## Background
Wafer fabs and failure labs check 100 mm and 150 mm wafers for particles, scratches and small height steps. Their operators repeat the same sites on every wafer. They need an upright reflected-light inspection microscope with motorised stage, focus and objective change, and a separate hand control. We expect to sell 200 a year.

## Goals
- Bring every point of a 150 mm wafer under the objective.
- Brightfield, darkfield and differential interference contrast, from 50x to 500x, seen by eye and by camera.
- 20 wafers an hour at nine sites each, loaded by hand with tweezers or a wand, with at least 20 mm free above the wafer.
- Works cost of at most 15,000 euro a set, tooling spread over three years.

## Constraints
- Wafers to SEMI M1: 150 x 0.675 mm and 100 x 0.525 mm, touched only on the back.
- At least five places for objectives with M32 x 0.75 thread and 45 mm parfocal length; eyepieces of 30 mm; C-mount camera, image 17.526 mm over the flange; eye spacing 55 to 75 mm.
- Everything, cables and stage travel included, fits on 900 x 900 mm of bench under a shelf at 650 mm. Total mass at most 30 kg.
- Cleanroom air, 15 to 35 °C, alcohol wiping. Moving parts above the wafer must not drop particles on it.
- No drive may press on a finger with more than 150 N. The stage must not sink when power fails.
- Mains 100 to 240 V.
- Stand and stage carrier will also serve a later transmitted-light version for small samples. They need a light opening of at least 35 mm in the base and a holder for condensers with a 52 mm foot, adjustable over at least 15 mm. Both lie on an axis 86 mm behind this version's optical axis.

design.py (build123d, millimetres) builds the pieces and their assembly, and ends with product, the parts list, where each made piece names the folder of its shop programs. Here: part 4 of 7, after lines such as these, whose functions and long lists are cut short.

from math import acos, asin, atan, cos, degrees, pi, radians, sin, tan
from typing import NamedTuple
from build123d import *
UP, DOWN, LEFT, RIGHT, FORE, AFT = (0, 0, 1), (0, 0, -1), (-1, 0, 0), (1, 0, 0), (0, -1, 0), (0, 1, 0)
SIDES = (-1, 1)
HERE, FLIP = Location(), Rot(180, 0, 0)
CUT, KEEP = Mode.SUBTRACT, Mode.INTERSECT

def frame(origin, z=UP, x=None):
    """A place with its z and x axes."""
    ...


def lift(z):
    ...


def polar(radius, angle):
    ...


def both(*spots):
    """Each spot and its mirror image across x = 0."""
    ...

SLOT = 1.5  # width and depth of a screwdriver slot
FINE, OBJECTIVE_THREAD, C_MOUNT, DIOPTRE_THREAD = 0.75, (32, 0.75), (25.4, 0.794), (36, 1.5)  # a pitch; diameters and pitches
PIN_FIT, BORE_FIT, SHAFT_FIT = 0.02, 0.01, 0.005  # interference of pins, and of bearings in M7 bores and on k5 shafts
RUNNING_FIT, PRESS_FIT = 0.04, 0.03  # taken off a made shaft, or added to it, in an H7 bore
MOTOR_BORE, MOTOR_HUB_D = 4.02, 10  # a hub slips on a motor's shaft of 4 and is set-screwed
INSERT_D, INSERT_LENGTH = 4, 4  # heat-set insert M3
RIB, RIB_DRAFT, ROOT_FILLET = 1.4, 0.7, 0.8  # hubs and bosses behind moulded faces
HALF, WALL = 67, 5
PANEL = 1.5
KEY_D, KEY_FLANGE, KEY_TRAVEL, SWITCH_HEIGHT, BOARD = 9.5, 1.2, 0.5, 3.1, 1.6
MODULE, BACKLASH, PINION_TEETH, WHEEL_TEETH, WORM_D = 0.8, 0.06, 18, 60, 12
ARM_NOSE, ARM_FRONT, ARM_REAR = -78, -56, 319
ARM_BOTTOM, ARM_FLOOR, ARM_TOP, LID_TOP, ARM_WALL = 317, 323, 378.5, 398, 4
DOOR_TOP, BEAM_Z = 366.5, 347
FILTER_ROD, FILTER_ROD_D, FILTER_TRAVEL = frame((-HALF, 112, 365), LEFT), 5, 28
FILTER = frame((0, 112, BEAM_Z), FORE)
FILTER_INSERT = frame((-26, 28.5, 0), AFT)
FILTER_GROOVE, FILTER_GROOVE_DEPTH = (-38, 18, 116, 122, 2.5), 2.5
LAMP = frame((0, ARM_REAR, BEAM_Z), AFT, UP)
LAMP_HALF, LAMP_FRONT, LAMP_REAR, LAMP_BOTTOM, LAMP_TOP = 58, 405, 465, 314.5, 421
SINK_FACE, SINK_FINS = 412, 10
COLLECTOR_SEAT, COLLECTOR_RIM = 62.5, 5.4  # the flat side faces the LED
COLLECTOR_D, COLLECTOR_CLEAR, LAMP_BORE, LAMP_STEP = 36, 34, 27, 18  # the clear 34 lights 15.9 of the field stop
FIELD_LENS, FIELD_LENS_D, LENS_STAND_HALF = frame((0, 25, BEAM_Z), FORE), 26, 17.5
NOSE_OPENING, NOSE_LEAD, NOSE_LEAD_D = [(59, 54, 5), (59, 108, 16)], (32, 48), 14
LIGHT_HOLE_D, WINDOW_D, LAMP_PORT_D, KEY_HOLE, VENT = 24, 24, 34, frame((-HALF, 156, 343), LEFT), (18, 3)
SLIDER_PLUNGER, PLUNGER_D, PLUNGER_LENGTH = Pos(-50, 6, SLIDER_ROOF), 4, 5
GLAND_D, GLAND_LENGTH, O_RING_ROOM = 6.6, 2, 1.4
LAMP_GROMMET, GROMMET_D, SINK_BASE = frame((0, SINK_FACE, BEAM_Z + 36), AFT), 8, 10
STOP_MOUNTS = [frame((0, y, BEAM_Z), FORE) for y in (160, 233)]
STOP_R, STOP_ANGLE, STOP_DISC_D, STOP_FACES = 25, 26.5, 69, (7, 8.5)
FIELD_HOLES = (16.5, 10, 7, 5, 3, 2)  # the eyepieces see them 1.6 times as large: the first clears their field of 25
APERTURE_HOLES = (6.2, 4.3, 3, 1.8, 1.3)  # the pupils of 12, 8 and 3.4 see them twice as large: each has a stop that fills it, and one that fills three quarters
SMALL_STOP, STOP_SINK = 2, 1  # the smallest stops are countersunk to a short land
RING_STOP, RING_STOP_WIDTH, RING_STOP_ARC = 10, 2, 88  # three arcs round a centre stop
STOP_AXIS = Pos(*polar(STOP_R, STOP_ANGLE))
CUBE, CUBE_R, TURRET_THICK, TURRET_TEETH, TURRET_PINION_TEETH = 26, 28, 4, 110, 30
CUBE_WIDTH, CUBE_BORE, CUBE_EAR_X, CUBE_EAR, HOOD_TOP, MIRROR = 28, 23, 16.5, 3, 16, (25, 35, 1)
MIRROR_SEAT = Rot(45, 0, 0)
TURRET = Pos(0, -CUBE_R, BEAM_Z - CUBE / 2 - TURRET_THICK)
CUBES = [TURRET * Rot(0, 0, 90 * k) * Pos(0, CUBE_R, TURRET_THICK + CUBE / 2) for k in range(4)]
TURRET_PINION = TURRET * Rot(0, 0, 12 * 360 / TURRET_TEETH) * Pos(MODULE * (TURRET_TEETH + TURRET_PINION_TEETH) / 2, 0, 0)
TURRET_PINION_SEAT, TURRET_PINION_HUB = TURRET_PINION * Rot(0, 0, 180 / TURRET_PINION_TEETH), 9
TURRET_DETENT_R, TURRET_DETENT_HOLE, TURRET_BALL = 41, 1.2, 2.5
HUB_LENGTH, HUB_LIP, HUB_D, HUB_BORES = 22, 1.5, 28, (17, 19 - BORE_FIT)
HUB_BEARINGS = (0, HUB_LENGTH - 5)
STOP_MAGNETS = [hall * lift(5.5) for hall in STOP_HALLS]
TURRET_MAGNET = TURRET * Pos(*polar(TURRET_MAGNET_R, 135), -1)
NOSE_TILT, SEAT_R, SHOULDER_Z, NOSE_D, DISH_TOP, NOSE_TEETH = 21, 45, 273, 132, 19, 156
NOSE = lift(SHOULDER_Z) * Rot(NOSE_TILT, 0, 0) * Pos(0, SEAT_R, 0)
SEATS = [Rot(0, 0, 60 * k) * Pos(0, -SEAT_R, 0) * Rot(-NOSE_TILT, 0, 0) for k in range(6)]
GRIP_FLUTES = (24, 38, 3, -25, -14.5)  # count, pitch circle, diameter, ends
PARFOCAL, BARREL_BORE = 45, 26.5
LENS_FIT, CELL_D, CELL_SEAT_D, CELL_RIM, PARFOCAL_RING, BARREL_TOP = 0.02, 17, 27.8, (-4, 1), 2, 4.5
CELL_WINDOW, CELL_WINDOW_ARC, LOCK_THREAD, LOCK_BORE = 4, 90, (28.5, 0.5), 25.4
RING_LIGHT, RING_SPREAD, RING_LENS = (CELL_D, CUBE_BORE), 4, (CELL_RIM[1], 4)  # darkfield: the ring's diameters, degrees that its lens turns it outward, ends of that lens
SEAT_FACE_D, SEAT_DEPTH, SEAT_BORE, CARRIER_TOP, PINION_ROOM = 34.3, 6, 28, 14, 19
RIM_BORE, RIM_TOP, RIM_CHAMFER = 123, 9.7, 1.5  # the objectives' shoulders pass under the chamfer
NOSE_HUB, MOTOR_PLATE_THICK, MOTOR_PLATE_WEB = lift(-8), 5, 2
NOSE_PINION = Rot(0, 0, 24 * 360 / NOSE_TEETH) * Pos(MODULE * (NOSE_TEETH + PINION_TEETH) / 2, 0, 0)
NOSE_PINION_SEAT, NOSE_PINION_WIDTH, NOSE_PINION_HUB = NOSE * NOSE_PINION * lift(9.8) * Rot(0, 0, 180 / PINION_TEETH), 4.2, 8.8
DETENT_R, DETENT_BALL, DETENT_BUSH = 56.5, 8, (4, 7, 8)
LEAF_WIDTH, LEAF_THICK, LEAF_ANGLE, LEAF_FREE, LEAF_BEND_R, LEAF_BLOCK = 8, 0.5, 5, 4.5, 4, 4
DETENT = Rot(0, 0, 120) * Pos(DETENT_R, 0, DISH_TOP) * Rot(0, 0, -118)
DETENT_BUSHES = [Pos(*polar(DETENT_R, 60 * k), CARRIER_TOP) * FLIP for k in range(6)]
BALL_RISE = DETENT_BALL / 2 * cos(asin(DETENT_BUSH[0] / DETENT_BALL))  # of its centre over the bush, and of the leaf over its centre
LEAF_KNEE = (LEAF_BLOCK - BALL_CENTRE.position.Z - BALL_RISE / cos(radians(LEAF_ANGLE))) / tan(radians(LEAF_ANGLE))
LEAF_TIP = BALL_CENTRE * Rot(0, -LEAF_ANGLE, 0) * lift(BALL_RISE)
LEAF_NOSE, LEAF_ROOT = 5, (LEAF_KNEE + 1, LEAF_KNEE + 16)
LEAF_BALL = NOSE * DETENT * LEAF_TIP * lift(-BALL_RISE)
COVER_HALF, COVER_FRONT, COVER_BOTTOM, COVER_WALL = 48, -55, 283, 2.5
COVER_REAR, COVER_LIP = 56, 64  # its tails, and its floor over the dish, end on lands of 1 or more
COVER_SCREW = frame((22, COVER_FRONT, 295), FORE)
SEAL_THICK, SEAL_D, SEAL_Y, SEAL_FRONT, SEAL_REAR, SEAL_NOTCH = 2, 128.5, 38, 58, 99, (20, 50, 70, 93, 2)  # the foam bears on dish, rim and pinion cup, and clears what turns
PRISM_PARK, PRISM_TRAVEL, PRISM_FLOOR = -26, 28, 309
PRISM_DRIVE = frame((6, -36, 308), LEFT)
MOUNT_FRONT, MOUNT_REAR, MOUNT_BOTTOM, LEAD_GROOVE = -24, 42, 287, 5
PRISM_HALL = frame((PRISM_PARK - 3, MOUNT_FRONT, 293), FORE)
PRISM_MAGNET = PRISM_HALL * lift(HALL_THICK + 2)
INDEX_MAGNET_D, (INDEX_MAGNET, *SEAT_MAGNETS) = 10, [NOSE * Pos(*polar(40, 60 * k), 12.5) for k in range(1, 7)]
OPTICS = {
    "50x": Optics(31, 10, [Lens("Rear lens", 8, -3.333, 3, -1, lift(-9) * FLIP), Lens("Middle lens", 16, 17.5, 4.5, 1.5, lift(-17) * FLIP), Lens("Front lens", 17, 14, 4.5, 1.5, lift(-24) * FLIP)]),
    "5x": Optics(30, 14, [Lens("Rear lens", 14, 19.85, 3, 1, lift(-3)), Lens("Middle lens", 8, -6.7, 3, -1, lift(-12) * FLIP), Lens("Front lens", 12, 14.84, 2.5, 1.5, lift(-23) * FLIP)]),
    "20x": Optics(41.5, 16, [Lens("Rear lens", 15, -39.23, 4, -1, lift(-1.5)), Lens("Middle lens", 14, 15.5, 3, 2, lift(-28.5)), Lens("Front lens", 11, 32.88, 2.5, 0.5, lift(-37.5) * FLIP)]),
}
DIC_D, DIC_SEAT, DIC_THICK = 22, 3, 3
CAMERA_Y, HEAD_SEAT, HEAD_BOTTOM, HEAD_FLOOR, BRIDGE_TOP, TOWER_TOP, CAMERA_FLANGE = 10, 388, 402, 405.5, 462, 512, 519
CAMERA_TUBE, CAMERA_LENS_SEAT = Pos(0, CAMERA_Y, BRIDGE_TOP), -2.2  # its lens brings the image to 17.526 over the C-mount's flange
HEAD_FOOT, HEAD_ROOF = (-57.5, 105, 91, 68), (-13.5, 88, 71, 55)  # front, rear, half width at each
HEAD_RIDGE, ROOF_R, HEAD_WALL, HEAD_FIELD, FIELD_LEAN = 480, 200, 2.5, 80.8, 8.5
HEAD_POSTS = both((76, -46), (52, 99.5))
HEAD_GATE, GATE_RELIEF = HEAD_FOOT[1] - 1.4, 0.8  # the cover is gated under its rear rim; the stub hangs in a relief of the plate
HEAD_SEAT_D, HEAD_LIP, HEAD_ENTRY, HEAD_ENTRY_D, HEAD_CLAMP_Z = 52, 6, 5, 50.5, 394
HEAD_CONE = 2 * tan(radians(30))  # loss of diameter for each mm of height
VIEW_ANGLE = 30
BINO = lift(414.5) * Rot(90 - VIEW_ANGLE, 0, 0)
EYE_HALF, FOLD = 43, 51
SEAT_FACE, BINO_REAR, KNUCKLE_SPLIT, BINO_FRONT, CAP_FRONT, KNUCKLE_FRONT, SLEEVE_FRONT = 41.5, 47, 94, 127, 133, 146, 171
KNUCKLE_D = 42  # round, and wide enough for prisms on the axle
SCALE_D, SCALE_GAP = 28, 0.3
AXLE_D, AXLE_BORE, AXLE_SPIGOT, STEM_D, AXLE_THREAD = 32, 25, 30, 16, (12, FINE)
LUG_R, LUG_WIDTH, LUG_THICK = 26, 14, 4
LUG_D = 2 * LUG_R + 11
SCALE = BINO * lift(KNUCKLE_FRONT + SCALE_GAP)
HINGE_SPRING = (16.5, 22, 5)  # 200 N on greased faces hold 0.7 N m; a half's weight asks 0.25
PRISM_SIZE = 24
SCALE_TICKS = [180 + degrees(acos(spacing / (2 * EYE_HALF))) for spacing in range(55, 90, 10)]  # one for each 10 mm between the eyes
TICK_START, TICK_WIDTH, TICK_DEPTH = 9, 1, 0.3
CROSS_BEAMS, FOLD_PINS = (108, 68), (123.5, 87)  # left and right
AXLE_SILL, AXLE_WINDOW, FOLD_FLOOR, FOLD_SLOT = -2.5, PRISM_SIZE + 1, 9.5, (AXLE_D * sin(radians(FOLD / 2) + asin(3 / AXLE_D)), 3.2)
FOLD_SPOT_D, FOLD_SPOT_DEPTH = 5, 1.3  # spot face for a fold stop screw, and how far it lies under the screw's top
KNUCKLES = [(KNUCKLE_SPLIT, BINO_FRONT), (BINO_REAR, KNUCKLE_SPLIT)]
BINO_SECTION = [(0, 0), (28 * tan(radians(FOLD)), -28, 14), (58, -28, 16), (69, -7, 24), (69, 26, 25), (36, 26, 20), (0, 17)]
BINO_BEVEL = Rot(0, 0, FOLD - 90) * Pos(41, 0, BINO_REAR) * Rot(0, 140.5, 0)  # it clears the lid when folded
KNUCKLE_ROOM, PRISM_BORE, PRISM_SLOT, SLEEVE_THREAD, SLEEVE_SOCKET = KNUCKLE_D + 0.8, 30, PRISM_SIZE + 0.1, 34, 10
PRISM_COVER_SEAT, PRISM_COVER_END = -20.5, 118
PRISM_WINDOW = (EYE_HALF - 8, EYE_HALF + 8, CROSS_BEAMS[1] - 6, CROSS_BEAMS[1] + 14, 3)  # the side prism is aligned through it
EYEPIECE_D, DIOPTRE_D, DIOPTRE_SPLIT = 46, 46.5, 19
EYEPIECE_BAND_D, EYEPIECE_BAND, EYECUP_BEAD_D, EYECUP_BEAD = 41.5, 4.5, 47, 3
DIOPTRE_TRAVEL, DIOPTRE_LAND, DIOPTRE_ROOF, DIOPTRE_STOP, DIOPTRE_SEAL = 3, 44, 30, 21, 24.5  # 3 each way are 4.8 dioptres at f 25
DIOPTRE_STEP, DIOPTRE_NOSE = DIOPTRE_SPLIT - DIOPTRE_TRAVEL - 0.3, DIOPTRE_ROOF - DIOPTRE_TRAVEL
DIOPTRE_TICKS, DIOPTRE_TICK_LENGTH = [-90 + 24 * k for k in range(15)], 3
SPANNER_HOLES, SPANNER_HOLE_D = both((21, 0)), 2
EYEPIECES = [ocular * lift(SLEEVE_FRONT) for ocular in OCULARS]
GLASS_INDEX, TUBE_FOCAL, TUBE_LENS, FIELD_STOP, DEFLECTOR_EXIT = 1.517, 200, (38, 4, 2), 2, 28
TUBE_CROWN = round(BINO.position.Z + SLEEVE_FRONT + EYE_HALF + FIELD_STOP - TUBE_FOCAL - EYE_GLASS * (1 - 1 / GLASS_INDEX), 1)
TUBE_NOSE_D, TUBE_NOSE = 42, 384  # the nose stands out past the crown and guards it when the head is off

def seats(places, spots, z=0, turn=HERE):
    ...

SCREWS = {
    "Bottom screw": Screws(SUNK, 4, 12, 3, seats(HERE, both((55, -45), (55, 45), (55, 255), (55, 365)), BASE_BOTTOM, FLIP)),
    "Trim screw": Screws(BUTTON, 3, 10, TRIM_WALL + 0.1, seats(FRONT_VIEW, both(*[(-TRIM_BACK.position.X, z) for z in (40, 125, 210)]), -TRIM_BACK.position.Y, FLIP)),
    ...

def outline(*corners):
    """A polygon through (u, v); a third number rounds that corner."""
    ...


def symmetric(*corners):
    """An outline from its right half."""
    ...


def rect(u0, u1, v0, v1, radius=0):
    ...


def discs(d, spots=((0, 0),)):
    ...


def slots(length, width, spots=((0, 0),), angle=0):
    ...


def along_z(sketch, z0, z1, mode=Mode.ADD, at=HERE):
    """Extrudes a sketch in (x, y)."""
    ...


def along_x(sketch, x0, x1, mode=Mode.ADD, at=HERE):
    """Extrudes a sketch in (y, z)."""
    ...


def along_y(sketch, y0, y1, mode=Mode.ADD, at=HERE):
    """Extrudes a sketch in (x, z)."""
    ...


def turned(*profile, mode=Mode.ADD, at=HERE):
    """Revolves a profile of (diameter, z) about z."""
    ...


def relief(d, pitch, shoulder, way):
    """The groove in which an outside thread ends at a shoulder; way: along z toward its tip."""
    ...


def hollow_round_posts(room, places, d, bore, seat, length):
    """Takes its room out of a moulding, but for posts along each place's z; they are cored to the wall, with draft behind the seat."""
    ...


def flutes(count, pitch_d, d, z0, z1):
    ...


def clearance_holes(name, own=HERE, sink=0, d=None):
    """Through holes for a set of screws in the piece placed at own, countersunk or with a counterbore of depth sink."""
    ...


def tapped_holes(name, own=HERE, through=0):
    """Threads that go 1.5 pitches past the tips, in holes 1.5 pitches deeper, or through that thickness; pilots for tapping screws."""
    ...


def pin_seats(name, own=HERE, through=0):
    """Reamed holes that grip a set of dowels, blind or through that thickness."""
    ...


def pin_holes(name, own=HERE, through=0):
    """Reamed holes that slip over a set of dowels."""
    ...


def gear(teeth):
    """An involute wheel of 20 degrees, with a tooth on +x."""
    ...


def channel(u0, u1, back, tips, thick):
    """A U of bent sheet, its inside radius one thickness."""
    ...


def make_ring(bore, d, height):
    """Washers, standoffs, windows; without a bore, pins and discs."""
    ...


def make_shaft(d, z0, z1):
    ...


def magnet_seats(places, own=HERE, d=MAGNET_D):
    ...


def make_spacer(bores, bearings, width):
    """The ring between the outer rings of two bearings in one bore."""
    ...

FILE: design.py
def make_window_ring():
    with BuildPart() as ring:
        turned((20.1, -4), (23.9, -4), (23.9, 0), (30, 0), (29, 1.5), (19, 1.5), (17, 0.5), (20.1, 0.5))
    return ring.part


def make_filter_bush():
    with BuildPart() as bush:
        turned((FILTER_ROD_D, -ARM_WALL), (10, -ARM_WALL), (10, 1), (12.5, 1), (12.5, 7), (11.5, 7), (11.5, 8.5), (12.5, 8.5), (12.5, 14), (11.5, 15), (FILTER_ROD_D, 15))
        relief(10, FINE, 1, -1)
        along_z(discs(GLAND_D), -ARM_WALL, GLAND_LENGTH + O_RING_ROOM - ARM_WALL, CUT)  # an O-ring brakes the rod
    return bush.part


def make_filter_gland():
    return make_ring(5.2, GLAND_D + 2 * PIN_FIT, GLAND_LENGTH)


def make_filter_rod():
    return make_shaft(FILTER_ROD_D - RUNNING_FIT, -48, 27)


def make_filter_knob():
    with BuildPart() as knob:
        turned((4.9, 15), (11, 15), (11, 26), (9, 27), (9, 32, 1.5), (0, 32), (0, 27), (4.9, 27))
    return knob.part


def make_filter_holder():
    rod_y, end = FILTER_ROD.position.Z - BEAM_Z, ARM_WALL - HALF + FILTER_TRAVEL
    foot = ARM_FLOOR + 0.2 - BEAM_Z
    with BuildPart() as holder:  # its tongue runs in a groove of the floor and keeps it upright
        along_z(rect(-6, 14, foot - 2, foot), *[FILTER.position.Y - y + side * 0.2 for side, y in zip(SIDES, FILTER_GROOVE[2:4])])
        along_z(rect(-16, 14, foot, rod_y, 2), -2, 2)
        along_z(rect(-16, 14, foot, foot + 3), -12, 0)
        along_x(rect(rod_y - 6, FILTER_INSERT.position.Y, -6, 6, 2), end, -12)
        along_x(discs(5.3, [(rod_y, 0)]), end, -19, CUT)
        along_z(discs(18), -2, 2, CUT)
        along_z(discs(20.1), 0, 2, CUT)
        turned((0, 0), (4, 0), (4, -5), (3.4, -5), (3.4, -10), (0, -10), mode=CUT, at=FILTER_INSERT)
    return holder.part


def make_stop_mount():
    floor = ARM_FLOOR - BEAM_Z
    with BuildPart() as mount:
        along_z(rect(-18, 42, floor, 24), -6, 0)
        along_z(rect(-18, 42, floor, floor + 5), -22, -6)
        along_z(discs(18), -6, 0, CUT)
        along_z(discs(20.1), -4, 0, CUT)
        along_z(discs(15.1), -6, 0, CUT, STOP_AXIS)  # NEMA 8 face
        clearance_holes("Stop motor screw", STOP_MOUNTS[0], sink=3)
        clearance_holes("Stop mount screw", STOP_MOUNTS[0])
        pin_holes("Stop mount pin", STOP_MOUNTS[0], through=5)
        tapped_holes("Stop sensor screw", STOP_MOUNTS[0], through=6)
    return mount.part


def make_lens_stand():
    half, floor = LENS_STAND_HALF, ARM_FLOOR - BEAM_Z
    with BuildPart() as stand:
        along_z(symmetric((half, floor), (half, half, 6)), -5, 0)
        along_z(rect(-half, half, floor, floor + 5), -13, -5)
        along_z(discs(FIELD_LENS_D - 2), -5, 0, CUT)
        along_z(discs(FIELD_LENS_D + 0.1), -3, 0, CUT)
        pin_holes("Lens stand pin", FIELD_LENS, through=5)
        clearance_holes("Lens stand screw", FIELD_LENS)
    return stand.part


def stop_place(k):
    return Pos(*polar(STOP_R, STOP_ANGLE + 180 + 60 * k))


def make_stop_disc(holes=FIELD_HOLES):
    back, face = STOP_FACES
    with BuildPart() as disc:
        turned((MOTOR_BORE, 1), (MOTOR_HUB_D, 1), (MOTOR_HUB_D, back), (STOP_DISC_D, back), (STOP_DISC_D, face), (MOTOR_BORE, face))
        for k, d in enumerate(holes):
            along_z(discs(d), back, face, CUT, stop_place(k))
            if d <= SMALL_STOP:
                turned((0, face - STOP_SINK), (d, face - STOP_SINK), (d + 2 * STOP_SINK, face), (0, face), mode=CUT, at=stop_place(k))
        tapped_holes("Stop disc screw", STOP_MOUNTS[0] * STOP_AXIS)
        magnet_seats(STOP_MAGNETS[:1], STOP_MOUNTS[0] * STOP_AXIS)
    return disc.part


def make_aperture_disc():
    with BuildSketch() as ring:
        for k in range(3):
            SlotArc(Edge.make_circle(RING_STOP / 2, start_angle=120 * k, end_angle=120 * k + RING_STOP_ARC), RING_STOP_WIDTH)
    with BuildPart() as disc:  # its last place is the darkfield stop
        add(make_stop_disc(APERTURE_HOLES))
        along_z(ring.sketch, *STOP_FACES, CUT, stop_place(len(APERTURE_HOLES)))
    return disc.part


def hub(at=HERE):
    """A turret's hub: two bearings 6800 in one bore, under a lip."""
    along_z(discs(HUB_D), 0, HUB_LENGTH + HUB_LIP, at=at)
    along_z(discs(HUB_BORES[0]), 0, HUB_LENGTH + HUB_LIP, CUT, at)
    along_z(discs(HUB_BORES[1]), 0, HUB_LENGTH, CUT, at)


def make_hub_spacer():
    return make_spacer(HUB_BORES, HUB_BEARINGS, 5)


def make_reflector_turret():
    with BuildPart() as turret:
        along_z(gear(TURRET_TEETH), 0, TURRET_THICK)
        hub()
        along_z(discs(LIGHT_HOLE_D, [polar(CUBE_R, 90 * k) for k in range(4)]), 0, TURRET_THICK, CUT)
        along_z(discs(TURRET_DETENT_HOLE, [polar(TURRET_DETENT_R, 45 + 90 * k) for k in range(4)]), 0, TURRET_THICK, CUT)
        tapped_holes("Cube screw", TURRET, through=TURRET_THICK)
        pin_seats("Cube pin", TURRET, through=TURRET_THICK)
        magnet_seats([TURRET_MAGNET], TURRET)
    return turret.part


def make_inner_spacer():
    return make_ring(10.1, 12.5, HUB_BEARINGS[1] - 5)  # the stud clamps both inner rings through it


def make_turret_plunger():
    with BuildPart() as case:
        turned((TURRET_BALL + 0.05, -0.6), (PLUNGER_D, -0.6), (PLUNGER_D, -12.6), (0, -12.6), (0, -3.2), (TURRET_BALL + 0.05, -3.2))
    return case.part


def make_pivot_stud():
    with BuildPart() as stud:
        turned((0, -5), (5, -5), (6, -4.5), (6, 0.2), (9.4, 0.2), (10, 0.7), (10, HUB_LENGTH), (12.5, HUB_LENGTH), (12.5, HUB_LENGTH + 3), (0, HUB_LENGTH + 3))
        relief(6, FINE, 0.2, -1)
        along_z(slots(16, SLOT), HUB_LENGTH + 3 - SLOT, HUB_LENGTH + 3, CUT)
    return stud.part


def cube_plan():
    return rect(-CUBE_WIDTH / 2, CUBE_WIDTH / 2, -CUBE / 2, CUBE / 2) - discs(CUBE_BORE)


def make_reflector_cube():
    half = CUBE / 2
    with BuildPart() as cube:  # light comes in along -y and leaves downward; its screws are reached through the door
        along_z(cube_plan(), -half, half)
        split(bisect_by=Plane(MIRROR_SEAT), keep=Keep.BOTTOM)
        along_y(discs(CUBE_BORE), -half, half, CUT)
        for side in SIDES:
            along_z(rect(side * CUBE_WIDTH / 2, side * (CUBE_EAR_X + 3), -6, 7.5), -half, CUBE_EAR - half)
        clearance_holes("Cube screw", CUBES[0])
        pin_holes("Cube pin", CUBES[0], through=CUBE_EAR)
    return cube.part


def make_cube_hood():
    with BuildPart() as hood:  # it carries the analyzer over the mirror
        along_z(cube_plan(), 2 - CUBE / 2, HOOD_TOP)
        split(bisect_by=Plane(MIRROR_SEAT), keep=Keep.TOP)
        along_z(rect(-MIRROR[0] / 2 - 0.2, MIRROR[0] / 2 + 0.2, -CUBE, CUBE), 0, MIRROR[2] + 0.2, CUT, MIRROR_SEAT)
    return hood.part


def make_mirror(ring=False):
    with BuildPart() as plate:  # coated on z = 0
        Box(*MIRROR, align=(Align.CENTER, Align.CENTER, Align.MIN))
        if ring:
            with BuildSketch():
                Ellipse(RING_LIGHT[0] / 2, RING_LIGHT[0] / 2 / cos(radians(45)))
            extrude(amount=MIRROR[2], mode=CUT)
    return plate.part


def motor_pinion(teeth, width, length, screw, own):
    with BuildPart() as pinion:
        along_z(gear(teeth), 0, width)
        along_z(discs(MOTOR_HUB_D), width, length)
        along_z(discs(MOTOR_BORE), 0, length, CUT)
        tapped_holes(screw, own)
    return pinion.part


def make_turret_pinion():
    return motor_pinion(TURRET_PINION_TEETH, TURRET_THICK - 0.5, TURRET_PINION_HUB, "Turret pinion screw", TURRET_PINION_SEAT)


def make_motor_stool():
    with BuildPart() as stool:
        along_x(outline((-10, 15), (24, 15), (24, -7), (14, -7), (14, 12), (-10, 12)), -10, 10)
        along_z(discs(15.1), 12, 15, CUT)  # NEMA 8 face
        clearance_holes("Turret motor screw", TURRET_PINION, d=2.2)
        clearance_holes("Stool screw", TURRET_PINION, sink=7)
    return stool.part


def make_lamp_tube():
    end = LAMP_FRONT - ARM_REAR
    inside = [(COLLECTOR_D + 0.1, end), (COLLECTOR_D + 0.1, COLLECTOR_SEAT + 2), (COLLECTOR_CLEAR, COLLECTOR_SEAT + 0.6), (COLLECTOR_CLEAR, LAMP_STEP), (LAMP_BORE, LAMP_STEP - 3)]
    with BuildPart() as tube:
        turned((LAMP_BORE, -3), (33.9, -3), (33.9, 0), (50, 0), (50, end - 12), (60, end - 12, 2), (60, end), *inside)
        tapped_holes("Lamp tube screw", LAMP)
        tapped_holes("Lamp house screw", LAMP)
    return tube.part


def make_lamp_house():
    bend = 2 * PANEL
    with BuildPart() as house:
        along_z(channel(-LAMP_HALF, LAMP_HALF, LAMP_FRONT, LAMP_REAR, PANEL), LAMP_BOTTOM + bend + 1, LAMP_TOP - bend - 1)
        along_y(rect(bend - LAMP_HALF, LAMP_HALF - bend, LAMP_BOTTOM + bend + 1, LAMP_TOP - bend - 1), LAMP_FRONT, LAMP_FRONT + PANEL)
        along_z(channel(LAMP_BOTTOM, LAMP_TOP, LAMP_FRONT, LAMP_REAR, PANEL), bend + 1 - LAMP_HALF, LAMP_HALF - bend - 1, at=frame((0, 0, 0), LEFT, UP))
        for side in SIDES:  # behind the bends the flanges widen and close the corners
            along_x(rect(LAMP_FRONT + bend + 1, LAMP_REAR, LAMP_BOTTOM, LAMP_TOP), side * LAMP_HALF, side * (LAMP_HALF - PANEL))
        for z in (LAMP_BOTTOM, LAMP_TOP - PANEL):
            along_z(rect(PANEL + 0.3 - LAMP_HALF, LAMP_HALF - PANEL - 0.3, LAMP_FRONT + bend + 1, LAMP_REAR), z, z + PANEL)
        along_z(slots(30, 5, [(12 * k, 443) for k in range(-4, 5)], 90), LAMP_BOTTOM, LAMP_TOP, CUT)  # air rises between the fins
        along_y(discs(32, [(0, BEAM_Z)]), LAMP_FRONT, LAMP_FRONT + PANEL, CUT)
        clearance_holes("Lamp house screw")
        clearance_holes("Heat sink screw")
    return house.part


def sink_section():
    with BuildSketch() as section:
        add(rect(-55, 55, SINK_FACE, SINK_FACE + SINK_BASE))
        with Locations((0, SINK_FACE + 28)):
            with GridLocations(12, 0, SINK_FINS, 1):
                Rectangle(2, 40)
    return section.sketch


def make_heat_sink():
    with BuildPart() as sink:
        along_z(sink_section(), LAMP_BOTTOM + PANEL, LAMP_TOP - PANEL)
        along_z(discs(GROMMET_D), 0, SINK_BASE, CUT, LAMP_GROMMET)
        tapped_holes("Heat sink screw")
        tapped_holes("LED screw")
    return sink.part


def make_lamp_grommet():
    with BuildPart() as grommet:
        turned((4.5, 4), (GROMMET_D - 0.5, 4), (GROMMET_D + 0.4, 5), (GROMMET_D + 0.4, SINK_BASE), (9.6, SINK_BASE), (7, 24), (4.5, 24))
    return grommet.part


def make_lamp_led():
    with BuildPart() as led:
        along_z(discs(25), 0, BOARD)
        turned((0, BOARD), (7, BOARD), (7, 5, 3), (0, 5))
        along_z(discs(2.9, both((9, 0))), 0, BOARD, CUT)
    return led.part


# ---------------------------------------------------------------- nosepiece and objectives


def make_nosepiece_mount():
    with BuildPart() as mount:
        lug = [(12, MOUNT_FRONT, 4.2), (12, COVER_FRONT + COVER_WALL), (26, COVER_FRONT + COVER_WALL), (26, MOUNT_FRONT, 4.2)]
        along_z(outline(*lug, (45, MOUNT_FRONT, 3), (45, MOUNT_REAR, 3), (-45, MOUNT_REAR, 3), (-45, MOUNT_FRONT, 3)), MOUNT_BOTTOM, ARM_BOTTOM)
        split(bisect_by=Plane(NOSE * lift(DISH_TOP)), keep=Keep.TOP)
        along_z(discs(LIGHT_HOLE_D), MOUNT_BOTTOM, ARM_BOTTOM, CUT)
        along_z(rect(PRISM_PARK - 14, PRISM_PARK + PRISM_TRAVEL + 14, -14.05, 14.05, 3), PRISM_FLOOR, ARM_BOTTOM, CUT)
        along_z(rect(PRISM_PARK - 9, PRISM_PARK + PRISM_TRAVEL + 4, MOUNT_FRONT, 0), PRISM_FLOOR + 3.5, ARM_BOTTOM, CUT)
        # The leads pass under the actuator's lug, and aft along the top
        along_x(rect(MOUNT_FRONT - LEAD_GROOVE, MOUNT_FRONT, 280, PRISM_HALL.position.Z + 3), 0, 45, CUT)
        along_z(rect(NOSE_LEAD[0] - LEAD_GROOVE / 2, NOSE_LEAD[0] + LEAD_GROOVE / 2, MOUNT_FRONT, MOUNT_REAR), ARM_BOTTOM - LEAD_GROOVE, ARM_BOTTOM, CUT)
        along_z(discs(15.05), -22, 0, CUT, PRISM_DRIVE)
        turned((0, 0), (3, 0), (3, -9), (2.5, -9), (2.5, -10.5), (0, -10.5), mode=CUT, at=COVER_SCREW)
        for name in ("Nosepiece screw", "Dish screw", "Actuator screw", "Prism sensor screw"):
            tapped_holes(name)
        pin_seats("Nosepiece pin")
    return mount.part


def make_prism_slider():
    with BuildPart() as slider:
        along_z(rect(-14, 14, -14, 14, 3.5), 0.05, 7.9)
        along_x(outline((-13, 7.9), (-41, 7.9), (-41, -5), (-32, -5, 3), (-32, -21), (-28, -21), (-28, 4, 3), (-13, 4)), -8, 2)
        magnet_seats([PRISM_MAGNET], Pos(PRISM_PARK, 0, PRISM_FLOOR))
        along_z(discs(20), 0, 8, CUT)
        along_z(discs(DIC_D + 0.1), DIC_SEAT, 8, CUT)
        along_x(discs(3, [(PRISM_DRIVE.position.Y, PRISM_DRIVE.position.Z - PRISM_FLOOR)]), -8, 2, CUT)
    return slider.part


def make_prism_actuator():
    with BuildPart() as case:
        turned((0, -34), (15, -34), (15, 0), (4.1, 0), (4.1, -33), (0, -33))
    return case.part


def make_prism_actuator_rod():
    with BuildPart() as rod:
        turned((0, -4.5), (4, -4.5), (4, 30), (3, 30), (3, 35), (0, 35))
    return rod.part


def dish_body():
    with BuildPart() as body:
        turned((0, DISH_TOP), (NOSE_D, DISH_TOP, 4), (NOSE_D, 9), (NOSE_D - 4, 9), (NOSE_D - 4, CARRIER_TOP), (0, CARRIER_TOP))
    return body.part


def make_nosepiece_dish():
    with BuildPart() as dish:
        add(dish_body())
        turned((NOSE_D - 4, CARRIER_TOP), (NOSE_D - 4, 14.5), (108, 14.5), (108, 16), (12.5, 16), (12.5, CARRIER_TOP), mode=CUT)
        along_z(discs(6), CARRIER_TOP, DISH_TOP, CUT)
        along_z(discs(26), 5, 40, CUT, SEATS[0])
        along_z(discs(PINION_ROOM), 9, DISH_TOP, CUT, NOSE_PINION)
        along_z(discs(DETENT_BALL + 1), -5, 0, CUT, DETENT)
        clearance_holes("Dish screw", NOSE)
        tapped_holes("Detent screw", NOSE, through=5)
        tapped_holes("Nosepiece sensor screw", NOSE, through=3)
        tapped_holes("Motor plate screw", NOSE, through=5)
    return dish.part


def make_nosepiece_rim():
    with BuildPart() as cup:  # it encloses the pinion and catches what the teeth shed
        turned((0, 7), (PINION_ROOM + 3, 7), (PINION_ROOM + 3, DISH_TOP - 0.3), (PINION_ROOM, DISH_TOP - 0.3), (PINION_ROOM, 8.5), (0, 8.5), at=NOSE_PINION)
        along_z(discs(NOSE_D + 0.4), 9, DISH_TOP, CUT)
        along_z(discs(NOSE_D - 4), 0, 9, CUT)
    with BuildPart() as rim:  # the lip that keeps dust out of the teeth
        turned((RIM_BORE, 5 + RIM_CHAMFER), (RIM_BORE + 2 * RIM_CHAMFER, 5), (NOSE_D, 5, 2), (NOSE_D, 9), (NOSE_D - 4.1, 9), (NOSE_D - 4.1, RIM_TOP), (RIM_BORE, RIM_TOP))
        along_z(discs(PINION_ROOM), 9, RIM_TOP, CUT, NOSE_PINION)
        add(cup.part)
    return rim.part


def carrier_body():
    rim = 122
    with BuildPart() as body:
        turned((0, -8), (52, -8), (rim, round((rim / 2 - SEAT_R) * tan(radians(NOSE_TILT)) - 1.5, 1)), (rim, 10), (0, 10))
        along_z(gear(NOSE_TEETH), 10, CARRIER_TOP)
        hub(NOSE_HUB)
    return body.part


def make_objective_carrier():
    with BuildPart() as carrier:
        add(carrier_body())
        for bush in DETENT_BUSHES:
            along_z(discs(DETENT_BUSH[1] - PIN_FIT), 0, DETENT_BUSH[2], CUT, bush)
        magnet_seats([INDEX_MAGNET], NOSE, INDEX_MAGNET_D)
        magnet_seats(SEAT_MAGNETS, NOSE)
        for seat in SEATS:  # M32 x 0.75
            d = OBJECTIVE_THREAD[0]
            turned((0, -4), (SEAT_FACE_D, -4), (SEAT_FACE_D, 0), (d, 0), (d, SEAT_DEPTH), (SEAT_BORE, SEAT_DEPTH), (SEAT_BORE, 24), (0, 24), mode=CUT, at=seat)
    return carrier.part


def make_detent_spring():
    lower, upper = [(LEAF_TIP * Pos(-LEAF_NOSE, 0, z)).position for z in (0, LEAF_THICK)]
    top, shift = LEAF_BLOCK + LEAF_THICK, LEAF_THICK * tan(radians(LEAF_ANGLE / 2))
    side = outline(
        (lower.X, lower.Z), (LEAF_KNEE, LEAF_BLOCK, LEAF_BEND_R), (LEAF_ROOT[1], LEAF_BLOCK),
        (LEAF_ROOT[1], top), (LEAF_KNEE - shift, top, LEAF_BEND_R + LEAF_THICK), (upper.X, upper.Z),
    )
    with BuildPart() as leaf:
        along_y(side, -LEAF_WIDTH / 2, LEAF_WIDTH / 2)
        clearance_holes("Detent ball screw", NOSE * DETENT)
        clearance_holes("Detent screw", NOSE * DETENT)
    return leaf.part


def make_detent_block():
    with BuildPart() as block:
        along_z(rect(*LEAF_ROOT, -LEAF_WIDTH / 2, LEAF_WIDTH / 2), 0, LEAF_BLOCK)
        clearance_holes("Detent screw", NOSE * DETENT)
    return block.part


def make_ball(d):
    with BuildPart() as ball:
        Sphere(d / 2)
    return ball.part


def make_detent_ball():
    with BuildPart() as ball:
        Sphere(DETENT_BALL / 2)
        split(bisect_by=Plane.XY.offset(BALL_RISE), keep=Keep.BOTTOM)
        tapped_holes("Detent ball screw", LEAF_BALL)
    return ball.part


def make_nosepiece_pinion():
    return motor_pinion(PINION_TEETH, NOSE_PINION_WIDTH, NOSE_PINION_HUB, "Nosepiece pinion screw", NOSE_PINION_SEAT)


def make_motor_plate():
    with BuildPart() as plate:
        along_z(rect(-21, 9, -10, 10, 3), DISH_TOP, DISH_TOP + MOTOR_PLATE_THICK)
        along_z(discs(5), DISH_TOP, DISH_TOP + MOTOR_PLATE_THICK, CUT)
        clearance_holes("Motor plate screw", NOSE * NOSE_PINION)
        clearance_holes("Gearmotor screw", NOSE * NOSE_PINION, sink=MOTOR_PLATE_THICK)
    return plate.part


def make_gearmotor():
    with BuildPart() as case:
        turned((0, -40), (15.5, -40), (15.5, -16), (16, -16), (16, 0), (4.1, 0), (4.1, -12), (0, -12))
        along_z(discs(2, [(0, -5.5), (0, 5.5)]), -4, 0, CUT)
    return case.part


def make_nosepiece_cover():
    with BuildPart() as cover:
        along_z(symmetric((COVER_HALF, COVER_FRONT, 22), (COVER_HALF, COVER_REAR)), COVER_BOTTOM, ARM_BOTTOM - 0.3)
        along_z(symmetric((45.3, COVER_FRONT + COVER_WALL, 19), (45.3, COVER_REAR)), COVER_BOTTOM + COVER_WALL, ARM_BOTTOM, CUT)
        along_z(discs(NOSE_D + 1), -40, DISH_TOP + 0.5, CUT, NOSE)
        along_z(discs(NOSE_D + 1) & rect(-40, 40, -COVER_LIP, 0), DISH_TOP, DISH_TOP + COVER_WALL, CUT, NOSE)
        along_z(discs(3.4), -COVER_WALL, 0, CUT, COVER_SCREW)
    return cover.part


def make_thumb_screw():
    with BuildPart() as screw:
        turned((0, -8), (2.4, -8), (3, -7.6), (3, 0), (5.5, 0), (5.5, 9), (4, 10), (4, 13, 1), (0, 13))
    return screw.part


def make_light_seal():
    bottom = ARM_BOTTOM - SEAL_THICK
    with BuildSketch() as dish:
        add(discs(SEAL_D, [(0, SEAL_Y)]))
        add(rect(-HALF, HALF, SEAL_FRONT, SEAL_REAR), mode=KEEP)
        add(rect(*SEAL_NOTCH))
        add(rect(-COVER_HALF, COVER_HALF, 40, SEAL_FRONT + 2))
    with BuildPart() as seal:  # it shuts the floor's opening round the nosepiece, as far as the nosepiece cover
        along_z(rect(-66, 66, 44, 114, 3), bottom, ARM_BOTTOM)
        along_z(dish.sketch, bottom, ARM_BOTTOM, CUT)
    return seal.part


def objective_barrel(power):
    """M32 x 0.75. The middle of the darkfield ring meets the polished cone 5 over the tip, and goes on to the focus."""
    length, band, _ = OPTICS[power]
    z, lip = 5 - length, 2 - length
    r = sum(RING_LIGHT) / 4 + (RING_LENS[0] - z) * tan(radians(RING_SPREAD))
    slope = tan((atan(r / (PARFOCAL + z)) - radians(RING_SPREAD)) / 2)
    cone = [(round(2 * (r - (z - lip) * slope), 1), lip), (BARREL_BORE, round(z + (BARREL_BORE / 2 - r) / slope, 1))]
    outside = [(31, BARREL_TOP), (32, 4), (32, 0), (34, 0), (34, -band), (33, -band), (33, -band - 1), (36, -band - 1), (36, 8 - length), (31, 3.5 - length), (22, -length)]
    floor, nut, run_out = CELL_RIM[0] - PARFOCAL_RING, LOCK_THREAD[0], CELL_RIM[1] - 1.5
    seat = [(BARREL_BORE, floor), (CELL_SEAT_D, floor), (CELL_SEAT_D, run_out - 0.5), (nut, run_out), (nut, BARREL_TOP)]
    turned(*outside, (20, -length), *cone, *seat)
    relief(*OBJECTIVE_THREAD, 0, 1)


def make_objective_50x():
    with BuildPart() as barrel:
        objective_barrel("50x")
        for z in (-18, -21):
            turned((35, z), (37, z), (37, z - 1), (35, z - 1), mode=CUT)
    return barrel.part


def make_objective_5x():
    with BuildPart() as barrel:
        objective_barrel("5x")
        flutes(*GRIP_FLUTES)
    return barrel.part


def make_objective_20x():
    with BuildPart() as barrel:
        objective_barrel("20x")
    return barrel.part


def cell_body(power):
    """It holds the groups, and parts the darkfield ring from the image."""
    outside, inside = {
        "50x": ([(CELL_D, -15), (18.6, -15), (18.6, -28.5)], [(15, -28.5), (15, -17), (8 + LENS_FIT, -12), (6.5, -12), (6.5, RING_LENS[1])]),
        "5x": ([(CELL_D, -22), (16, -27)], [(11, -27), (11, -23), (8 + LENS_FIT, -16), (6.5, -16), (6.5, -11), (12.6, -3), (12.6, RING_LENS[1])]),
        "20x": ([(CELL_D, -33), (12.6, -40.5)], [(10.3, -40.5), (10.3, -35), (13.3, -28.5), (13.3, RING_LENS[1])]),
    }[power]
    (bottom, top), rim = CELL_RIM, CELL_SEAT_D - LENS_FIT
    with BuildPart() as body:
        turned((CELL_D, RING_LENS[1]), (CELL_D, top), (rim, top), (rim, bottom), (CELL_D, bottom), *outside, *inside)
        for lens in OPTICS[power].lenses:
            along_z(discs(lens.d + LENS_FIT), 0, PARFOCAL, CUT, lens.seat)
    return body.part


def lens_cell(power):
    with BuildSketch() as windows:
        for k in range(3):
            SlotArc(Edge.make_circle((LOCK_BORE - CELL_WINDOW) / 2, start_angle=120 * k, end_angle=120 * k + CELL_WINDOW_ARC), CELL_WINDOW)
    with BuildPart() as cell:  # the darkfield ring passes between its spokes
        add(cell_body(power))
        along_z(windows.sketch, *CELL_RIM, CUT)
    return cell.part


def make_lens_cell_50x():
    return lens_cell("50x")


def make_lens_cell_5x():
    return lens_cell("5x")


def make_lens_cell_20x():
    return lens_cell("20x")


def make_parfocal_ring():
    return make_ring(LOCK_BORE, CELL_SEAT_D - 0.1, PARFOCAL_RING)


def make_lock_ring():
    d, height = LOCK_THREAD[0], BARREL_TOP - CELL_RIM[1]
    with BuildPart() as ring:
        turned((LOCK_BORE, 0), (d - 0.8, 0), (d, 0.4), (d, height), (LOCK_BORE, height))
        along_z(slots(d + 4, SLOT), height - SLOT, height, CUT)
    return ring.part


def make_seat_plug():
    with BuildPart() as plug:  # M32 x 0.75
        turned((0, -2), (34, -2, 0.5), (34, 0), (32, 0), (32, 3.5), (31, 4), (27, 4), (27, 0), (0, 0))
        relief(*OBJECTIVE_THREAD, 0, 1)
    return plug.part


# ---------------------------------------------------------------- head


def head_plan(front, rear, front_half, rear_half, inset=0):
    front, rear, front_half, rear_half = front + 1.15 * inset, rear - inset, front_half - inset, rear_half - inset
    with BuildSketch() as plan:
        with BuildLine():
            Line((-front_half, front), (front_half, front))
            Line((-rear_half, rear), (rear_half, rear))
            for side in SIDES:
                ThreePointArc((side * front_half, front), (side * ((front_half + rear_half) / 2 + 3), (front + rear) / 2), (side * rear_half, rear))
        make_face()
        fillet(plan.vertices(), 11 - inset)
    return plan.sketch


def head_body(inset=0):
    """The tapered body of the head under its crowned roof."""
    with BuildPart() as body:
        loft([lift(HEAD_FLOOR) * head_plan(*HEAD_FOOT, inset), lift(HEAD_RIDGE + 2) * head_plan(*HEAD_ROOF, inset)], ruled=True)
        along_y(discs(2 * (ROOF_R - inset), [(0, -ROOF_R)]), -80, 140, KEEP, Pos(0, -15, HEAD_RIDGE) * Rot(-3, 0, 0))
        fillet(body.faces().sort_by(Axis.Z)[-1].edges(), 5 - inset)
        for side in SIDES:  # a flat on each bowed side, which runs out upward in an arch
            field = Pos(side * (HEAD_FIELD - inset), 24, HEAD_FLOOR) * Rot(0, 0, side * 8) * Rot(0, -side * FIELD_LEAN, 0)
            along_y(rect(0, side * 10, -2 if inset else 3, 60, ROOT_FILLET), -75, 75, CUT, field)
    return body.part


def axle_opening():
    return discs(KNUCKLE_D + 1) + rect(-LUG_WIDTH / 2 - 1, LUG_WIDTH / 2 + 1, -LUG_D / 2 - 0.5, LUG_D / 2 + 0.5, 3)


def make_head_cover():
    with BuildPart() as cover:
        add(head_body())
        hollow_round_posts(head_body(HEAD_WALL), seats(HERE, HEAD_POSTS, HEAD_FLOOR), INSERT_D + 3.5, INSERT_D, INSERT_LENGTH, 50)
        along_z(discs(36.5, [(0, CAMERA_Y)]), BRIDGE_TOP, TOWER_TOP, CUT)
        along_z(axle_opening(), 38, BINO_REAR, CUT, BINO)
    return cover.part


def make_head_tower():
    with BuildPart() as tower:
        along_x(outline((-26, 475), (-25, TOWER_TOP), (32, TOWER_TOP), (57, 463), (-12, 463), (-12, 475)), -40, 40)
        fillet(tower.edges().filter_by_position(Axis.Z, 480, TOWER_TOP), 2)
        inside, ledge = TOWER_TOP - HEAD_WALL, HEAD_RIDGE + 1.5  # the ledge is bonded to the roof
        along_x(outline((-11, 460), (-11, ledge), (-23.5, ledge), (-22.5, inside), (30.5, inside), (55.5, 460)), HEAD_WALL - 40, 40 - HEAD_WALL, CUT)
        add(head_body(), mode=CUT)
        along_z(discs(36.5, [(0, CAMERA_Y)]), inside, TOWER_TOP, CUT)
    return tower.part


def make_head_plate():
    with BuildPart() as plate:
        along_z(head_plan(*HEAD_FOOT), HEAD_BOTTOM, HEAD_FLOOR)
        along_z(discs(38), HEAD_BOTTOM, HEAD_FLOOR, CUT)
        chamfer(plate.edges().filter_by(Plane.XY), 0.6)
        along_z(rect(-7, 7, HEAD_GATE - 0.3, HEAD_GATE + 10, 2.5), HEAD_FLOOR - GATE_RELIEF, HEAD_FLOOR, CUT)
        clearance_holes("Prism seat screw")
        clearance_holes("Head cover screw")
        tapped_holes("Dovetail screw", through=4)
    return plate.part

def make_dovetail_ring():
    floor = HEAD_SEAT - LID_TOP
    rim, neck = [(HEAD_SEAT_D - rise * HEAD_CONE, floor + rise) for rise in (2, 7)]
    d, nose, seat = TUBE_LENS[0], TUBE_NOSE - LID_TOP, TUBE_CROWN + TUBE_LENS[2] - LID_TOP - 0.2
    bore = [(d + 0.1, 4), (d + 0.1, seat), (d - 2, seat), (d - 2, nose)]
    with BuildPart() as ring:  # it also seats the tube lens
        turned((TUBE_NOSE_D, nose), (TUBE_NOSE_D, floor + 1), (rim[0] - 1, floor + 1), (rim[0], floor + 1.5), rim, neck, (neck[0], 0), (76, 0), (76, 4), *bore)
        clearance_holes("Dovetail screw", lift(LID_TOP))
    return ring.part


def make_prism_seat():
    roof, lean = BRIDGE_TOP - 10, radians(VIEW_ANGLE)
    knee, brow = [((z - BINO.position.Z) * tan(lean) - (SEAT_FACE - 9) / cos(lean), z, 6.5) for z in (HEAD_FLOOR + 6, roof)]
    with BuildPart() as seat:  # a bridge over the deflecting prism
        along_x(rect(-51, 41, HEAD_FLOOR, BRIDGE_TOP), -24, 24)
        split(bisect_by=Plane(BINO * lift(SEAT_FACE)), keep=Keep.BOTTOM)
        along_x(outline((knee[0], HEAD_FLOOR), knee, brow, (31, roof, 6.5), (31, HEAD_FLOOR)), -24, 24, CUT)
        along_z(discs(AXLE_SPIGOT), SEAT_FACE - 10, SEAT_FACE, CUT, BINO)
        tapped_holes("Axle screw")
        along_z(discs(27, [(0, CAMERA_Y)]), BRIDGE_TOP - 10, BRIDGE_TOP, CUT)
        tapped_holes("Prism seat screw")
    return seat.part


def make_deflecting_prism():
    with BuildPart() as prism:
        along_x(rect(-40, 24, HEAD_FLOOR, 442), -14, 14)
        split(bisect_by=Plane(BINO * lift(DEFLECTOR_EXIT)), keep=Keep.BOTTOM)
    return prism.part


def make_camera_tube():
    top, flange = TOWER_TOP - BRIDGE_TOP, CAMERA_FLANGE - BRIDGE_TOP
    with BuildPart() as tube:  # C-mount at the top: 1 inch x 32
        turned((21, CAMERA_LENS_SEAT), (22.1, CAMERA_LENS_SEAT), (22.1, -8), (26, -8), (27, -7.5), (27, 0), (36, 0), (36, top), (46, top), (46, flange), (25.4, flange), (25.4, flange + 3.5), (24.4, flange + 4), (21, flange + 4))
        relief(27, 1, 0, -1)
        relief(*C_MOUNT, flange, 1)
    return tube.part


def make_camera_cap():
    with BuildPart() as cap:
        turned((25.4, 0), (58, 0, 1.5), (58, 8, 3), (0, 8), (0, 6), (25.4, 6))
    return cap.part


def axle_body():
    spigot, journal, tip = AXLE_SPIGOT - RUNNING_FIT / 2, AXLE_D - RUNNING_FIT, AXLE_THREAD[0]
    start, lug, end, shoulder = SEAT_FACE - 7, SEAT_FACE + LUG_THICK, BINO_FRONT - 0.5, KNUCKLE_FRONT + SCALE_GAP
    floor = CROSS_BEAMS[0] + AXLE_WINDOW / 2
    foot = [(AXLE_BORE, start), (spigot - 1, start), (spigot, start + 0.5), (spigot, SEAT_FACE), (LUG_D, SEAT_FACE), (LUG_D, lug), (KNUCKLE_D - 2, lug), (KNUCKLE_D - 2, BINO_REAR)]
    stem = [(STEM_D, end), (STEM_D, shoulder), (tip, shoulder), (tip, shoulder + 4.5), (0, shoulder + 4.5)]
    with BuildPart() as body:
        turned(*foot, (journal, BINO_REAR), (journal, end), *stem, (0, floor), (AXLE_BORE, floor))
        relief(*AXLE_THREAD, shoulder, 1)
    return body.part


def make_hinge_axle():
    with BuildSketch() as lugs:
        Circle(KNUCKLE_D / 2)
        Rectangle(LUG_WIDTH, LUG_D + 10)
        fillet(lugs.vertices().filter_by_position(Axis.Y, -KNUCKLE_D / 2, KNUCKLE_D / 2).filter_by(lambda corner: abs(corner.X) < LUG_WIDTH), 3)
    with BuildPart() as axle:  # the light runs up its bore; each half's prism swings in a window
        add(axle_body())
        along_z(discs(LUG_D + 2) - lugs.sketch, SEAT_FACE, SEAT_FACE + LUG_THICK, CUT)
        clearance_holes("Axle screw", BINO)
        for side, beam, pin in zip(SIDES, CROSS_BEAMS, FOLD_PINS):
            along_z(rect(side * AXLE_SILL, side * AXLE_D, -AXLE_D, AXLE_D), beam - AXLE_WINDOW / 2, beam + AXLE_WINDOW / 2, CUT, Rot(0, 0, -side * FOLD / 2))
            along_y(slots(*FOLD_SLOT, [(0, pin)]), FOLD_FLOOR, AXLE_D, CUT, Rot(0, 0, -side * FOLD))
    return axle.part


def bino_section():
    """The right prism housing across its axis; the halves meet above when flat, and below when folded."""
    return outline(*BINO_SECTION)


def prism_housing(side):
    """One half of the binocular, with its knuckle on the axle."""
    knuckle, floor = KNUCKLES[side > 0], CROSS_BEAMS[side > 0] - PRISM_SIZE / 2
    with BuildPart() as blank:
        along_z(bino_section(), BINO_REAR, BINO_FRONT)
        split(bisect_by=Plane(BINO_BEVEL), keep=Keep.BOTTOM)
        along_z(discs(KNUCKLE_ROOM), *((BINO_REAR, knuckle[0]) if side < 0 else (knuckle[1], BINO_FRONT)), CUT)
        along_z(discs(KNUCKLE_D), *knuckle)
        along_z(discs(AXLE_D), *knuckle, CUT)
        along_z(discs(PRISM_BORE, [(EYE_HALF, 0)]), floor, BINO_FRONT, CUT)
        along_z(discs(SLEEVE_THREAD, [(EYE_HALF, 0)]), BINO_FRONT - SLEEVE_SOCKET, BINO_FRONT, CUT)
        along_z(rect(0, EYE_HALF, -PRISM_SLOT / 2, PRISM_SLOT / 2), floor, BINO_FRONT, CUT)  # the prisms are bonded by their ground sides
    with BuildPart() as housing:
        add(blank.part if side > 0 else blank.part.mirror(Plane.YZ))
        stop = BINO.inverse() * SCREWS["Fold stop screw"].seats[side > 0]
        along_z(discs(FOLD_SPOT_D), -FOLD_SPOT_DEPTH, 4, CUT, stop)
        along_z(discs(3), -11, 0, CUT, stop)
    return housing.part


def make_left_prism_housing():
    return prism_housing(-1)


def make_right_prism_housing():
    with BuildPart() as housing:
        add(prism_housing(1))
        along_z(rect(0, 2 * EYE_HALF, -40, PRISM_COVER_SEAT), BINO_REAR, PRISM_COVER_END, CUT)
        along_y(rect(*PRISM_WINDOW), PRISM_COVER_SEAT, -12, CUT)
    return housing.part


def make_prism_cover():
    with BuildPart() as cover:
        along_z(bino_section() & rect(26.5, 2 * EYE_HALF, -40, PRISM_COVER_SEAT), BINO_REAR, PRISM_COVER_END - 0.4)
        split(bisect_by=Plane(BINO_BEVEL), keep=Keep.BOTTOM)
        along_y(offset(rect(*PRISM_WINDOW), -0.2, mode=Mode.PRIVATE), PRISM_COVER_SEAT, PRISM_COVER_SEAT + 3)
    return cover.part


def cap_plate():
    along_z(bino_section(), BINO_FRONT, CAP_FRONT)
    chamfer(edges().filter_by(Plane.XY), 0.6)
    along_z(discs(SLEEVE_THREAD + 0.1, [(EYE_HALF, 0)]), BINO_FRONT, CAP_FRONT, CUT)


def make_right_housing_cap():
    with BuildPart() as cap:
        cap_plate()
        along_z(discs(KNUCKLE_ROOM), BINO_FRONT, CAP_FRONT, CUT)
    return cap.part


def make_left_housing_cap():
    _, spring_d, spring_length = HINGE_SPRING
    with BuildPart() as cap:  # its boss houses the hinge's spring
        cap_plate()
        mirror(about=Plane.YZ, mode=Mode.REPLACE)
        turned((0, BINO_FRONT), (KNUCKLE_D, BINO_FRONT), (KNUCKLE_D, CAP_FRONT - 0.8), (SCALE_D, CAP_FRONT - 0.8), (SCALE_D, KNUCKLE_FRONT), (0, KNUCKLE_FRONT))
        along_z(discs(STEM_D + 0.6), BINO_FRONT, KNUCKLE_FRONT, CUT)
        along_z(discs(spring_d + 1), KNUCKLE_FRONT + SCALE_GAP - spring_length, KNUCKLE_FRONT, CUT)
    return cap.part


def make_scale_cap():
    with BuildPart() as cap:
        turned((AXLE_THREAD[0], 0), (SCALE_D, 0), (SCALE_D, 7), (SCALE_D - 2, 8), (0, 8), (0, 7), (AXLE_THREAD[0], 7))
        tapped_holes("Scale cap screw", SCALE)  # locks it on the stem's shoulder
        for angle in SCALE_TICKS:
            along_z(slots(10 + TICK_WIDTH, TICK_WIDTH, [(TICK_START + 5, 0)]), 8 - TICK_DEPTH, 8, CUT, Rot(0, 0, angle))
    return cap.part


def make_splitter_prism():
    half = PRISM_SIZE / 2
    with BuildPart() as prism:  # light enters and leaves by flat faces; its coat lies on z = x
        along_z(discs(PRISM_SIZE) + rect(0, EYE_HALF / 2, -half, half), -half, half)
    return prism.part


def make_folding_prism():
    with BuildPart() as prism:  # it reflects totally at z = x, where nothing touches it
        add(make_splitter_prism())
        along_y(outline((-PRISM_SIZE, -PRISM_SIZE), (PRISM_SIZE, PRISM_SIZE), (-PRISM_SIZE, PRISM_SIZE)), -PRISM_SIZE, PRISM_SIZE, CUT)
    return prism.part


def make_long_prism():
    with BuildPart() as prism:  # its cemented block gives the right eye the left one's length of glass
        add(make_folding_prism())
        along_z(discs(PRISM_SIZE), -PRISM_SIZE, 0, at=lift(-PRISM_SIZE / 2))
    return prism.part


def make_eyepiece_sleeve():
    seat = CAP_FRONT - SLEEVE_FRONT
    with BuildPart() as sleeve:  # bore 30 for standard eyepieces
        turned((30, seat - 13), (34, seat - 13), (34, seat), (47, seat), (47, seat + 5), (37.5, seat + 5), (37.5, -6), (44, -6), (44, 0, 1.5), (30, 0))
        along_z(discs(SPANNER_HOLE_D, SPANNER_HOLES), seat, seat + 5, CUT)
        tapped_holes("Eyepiece screw", EYEPIECES[0])
    return sleeve.part


def rim_ticks(d, angles):
    """Where the engraver stands for ticks along a rim of diameter d."""
    return [polar((d + TICK_WIDTH) / 2 - TICK_DEPTH, angle) for angle in angles]


def make_eyepiece_body():
    land, nut = DIOPTRE_LAND - 2 * RUNNING_FIT, DIOPTRE_THREAD[0]
    band = [(EYEPIECE_BAND_D - 1, 0), (EYEPIECE_BAND_D, 0.5), (EYEPIECE_BAND_D, EYEPIECE_BAND), (EYEPIECE_BAND_D + 2, EYEPIECE_BAND + 0.5)]
    outside = [(29, -22), (29.96, -21), (29.96, 0), *band, (EYEPIECE_D, 12, 8), (EYEPIECE_D, DIOPTRE_STEP), (land, DIOPTRE_STEP), (land, DIOPTRE_NOSE)]
    with BuildPart() as body:  # field stop 25
        turned((25, -22), *outside, (nut, DIOPTRE_NOSE), (nut, FIELD_STOP), (25, FIELD_STOP))
        along_z(discs(DIOPTRE_LAND) - discs(DIOPTRE_LAND - 1.7), DIOPTRE_SEAL - O_RING_ROOM / 2, DIOPTRE_SEAL + O_RING_ROOM / 2, CUT)  # an O-ring brakes the ring
        along_y(slots(2 * DIOPTRE_TICK_LENGTH + TICK_WIDTH, TICK_WIDTH, [(0, DIOPTRE_STEP)], 90), -EYEPIECE_D, TICK_DEPTH - EYEPIECE_D / 2, CUT)  # index of the dioptre scale
        tapped_holes("Dioptre stop screw", EYEPIECES[0])
    return body.part
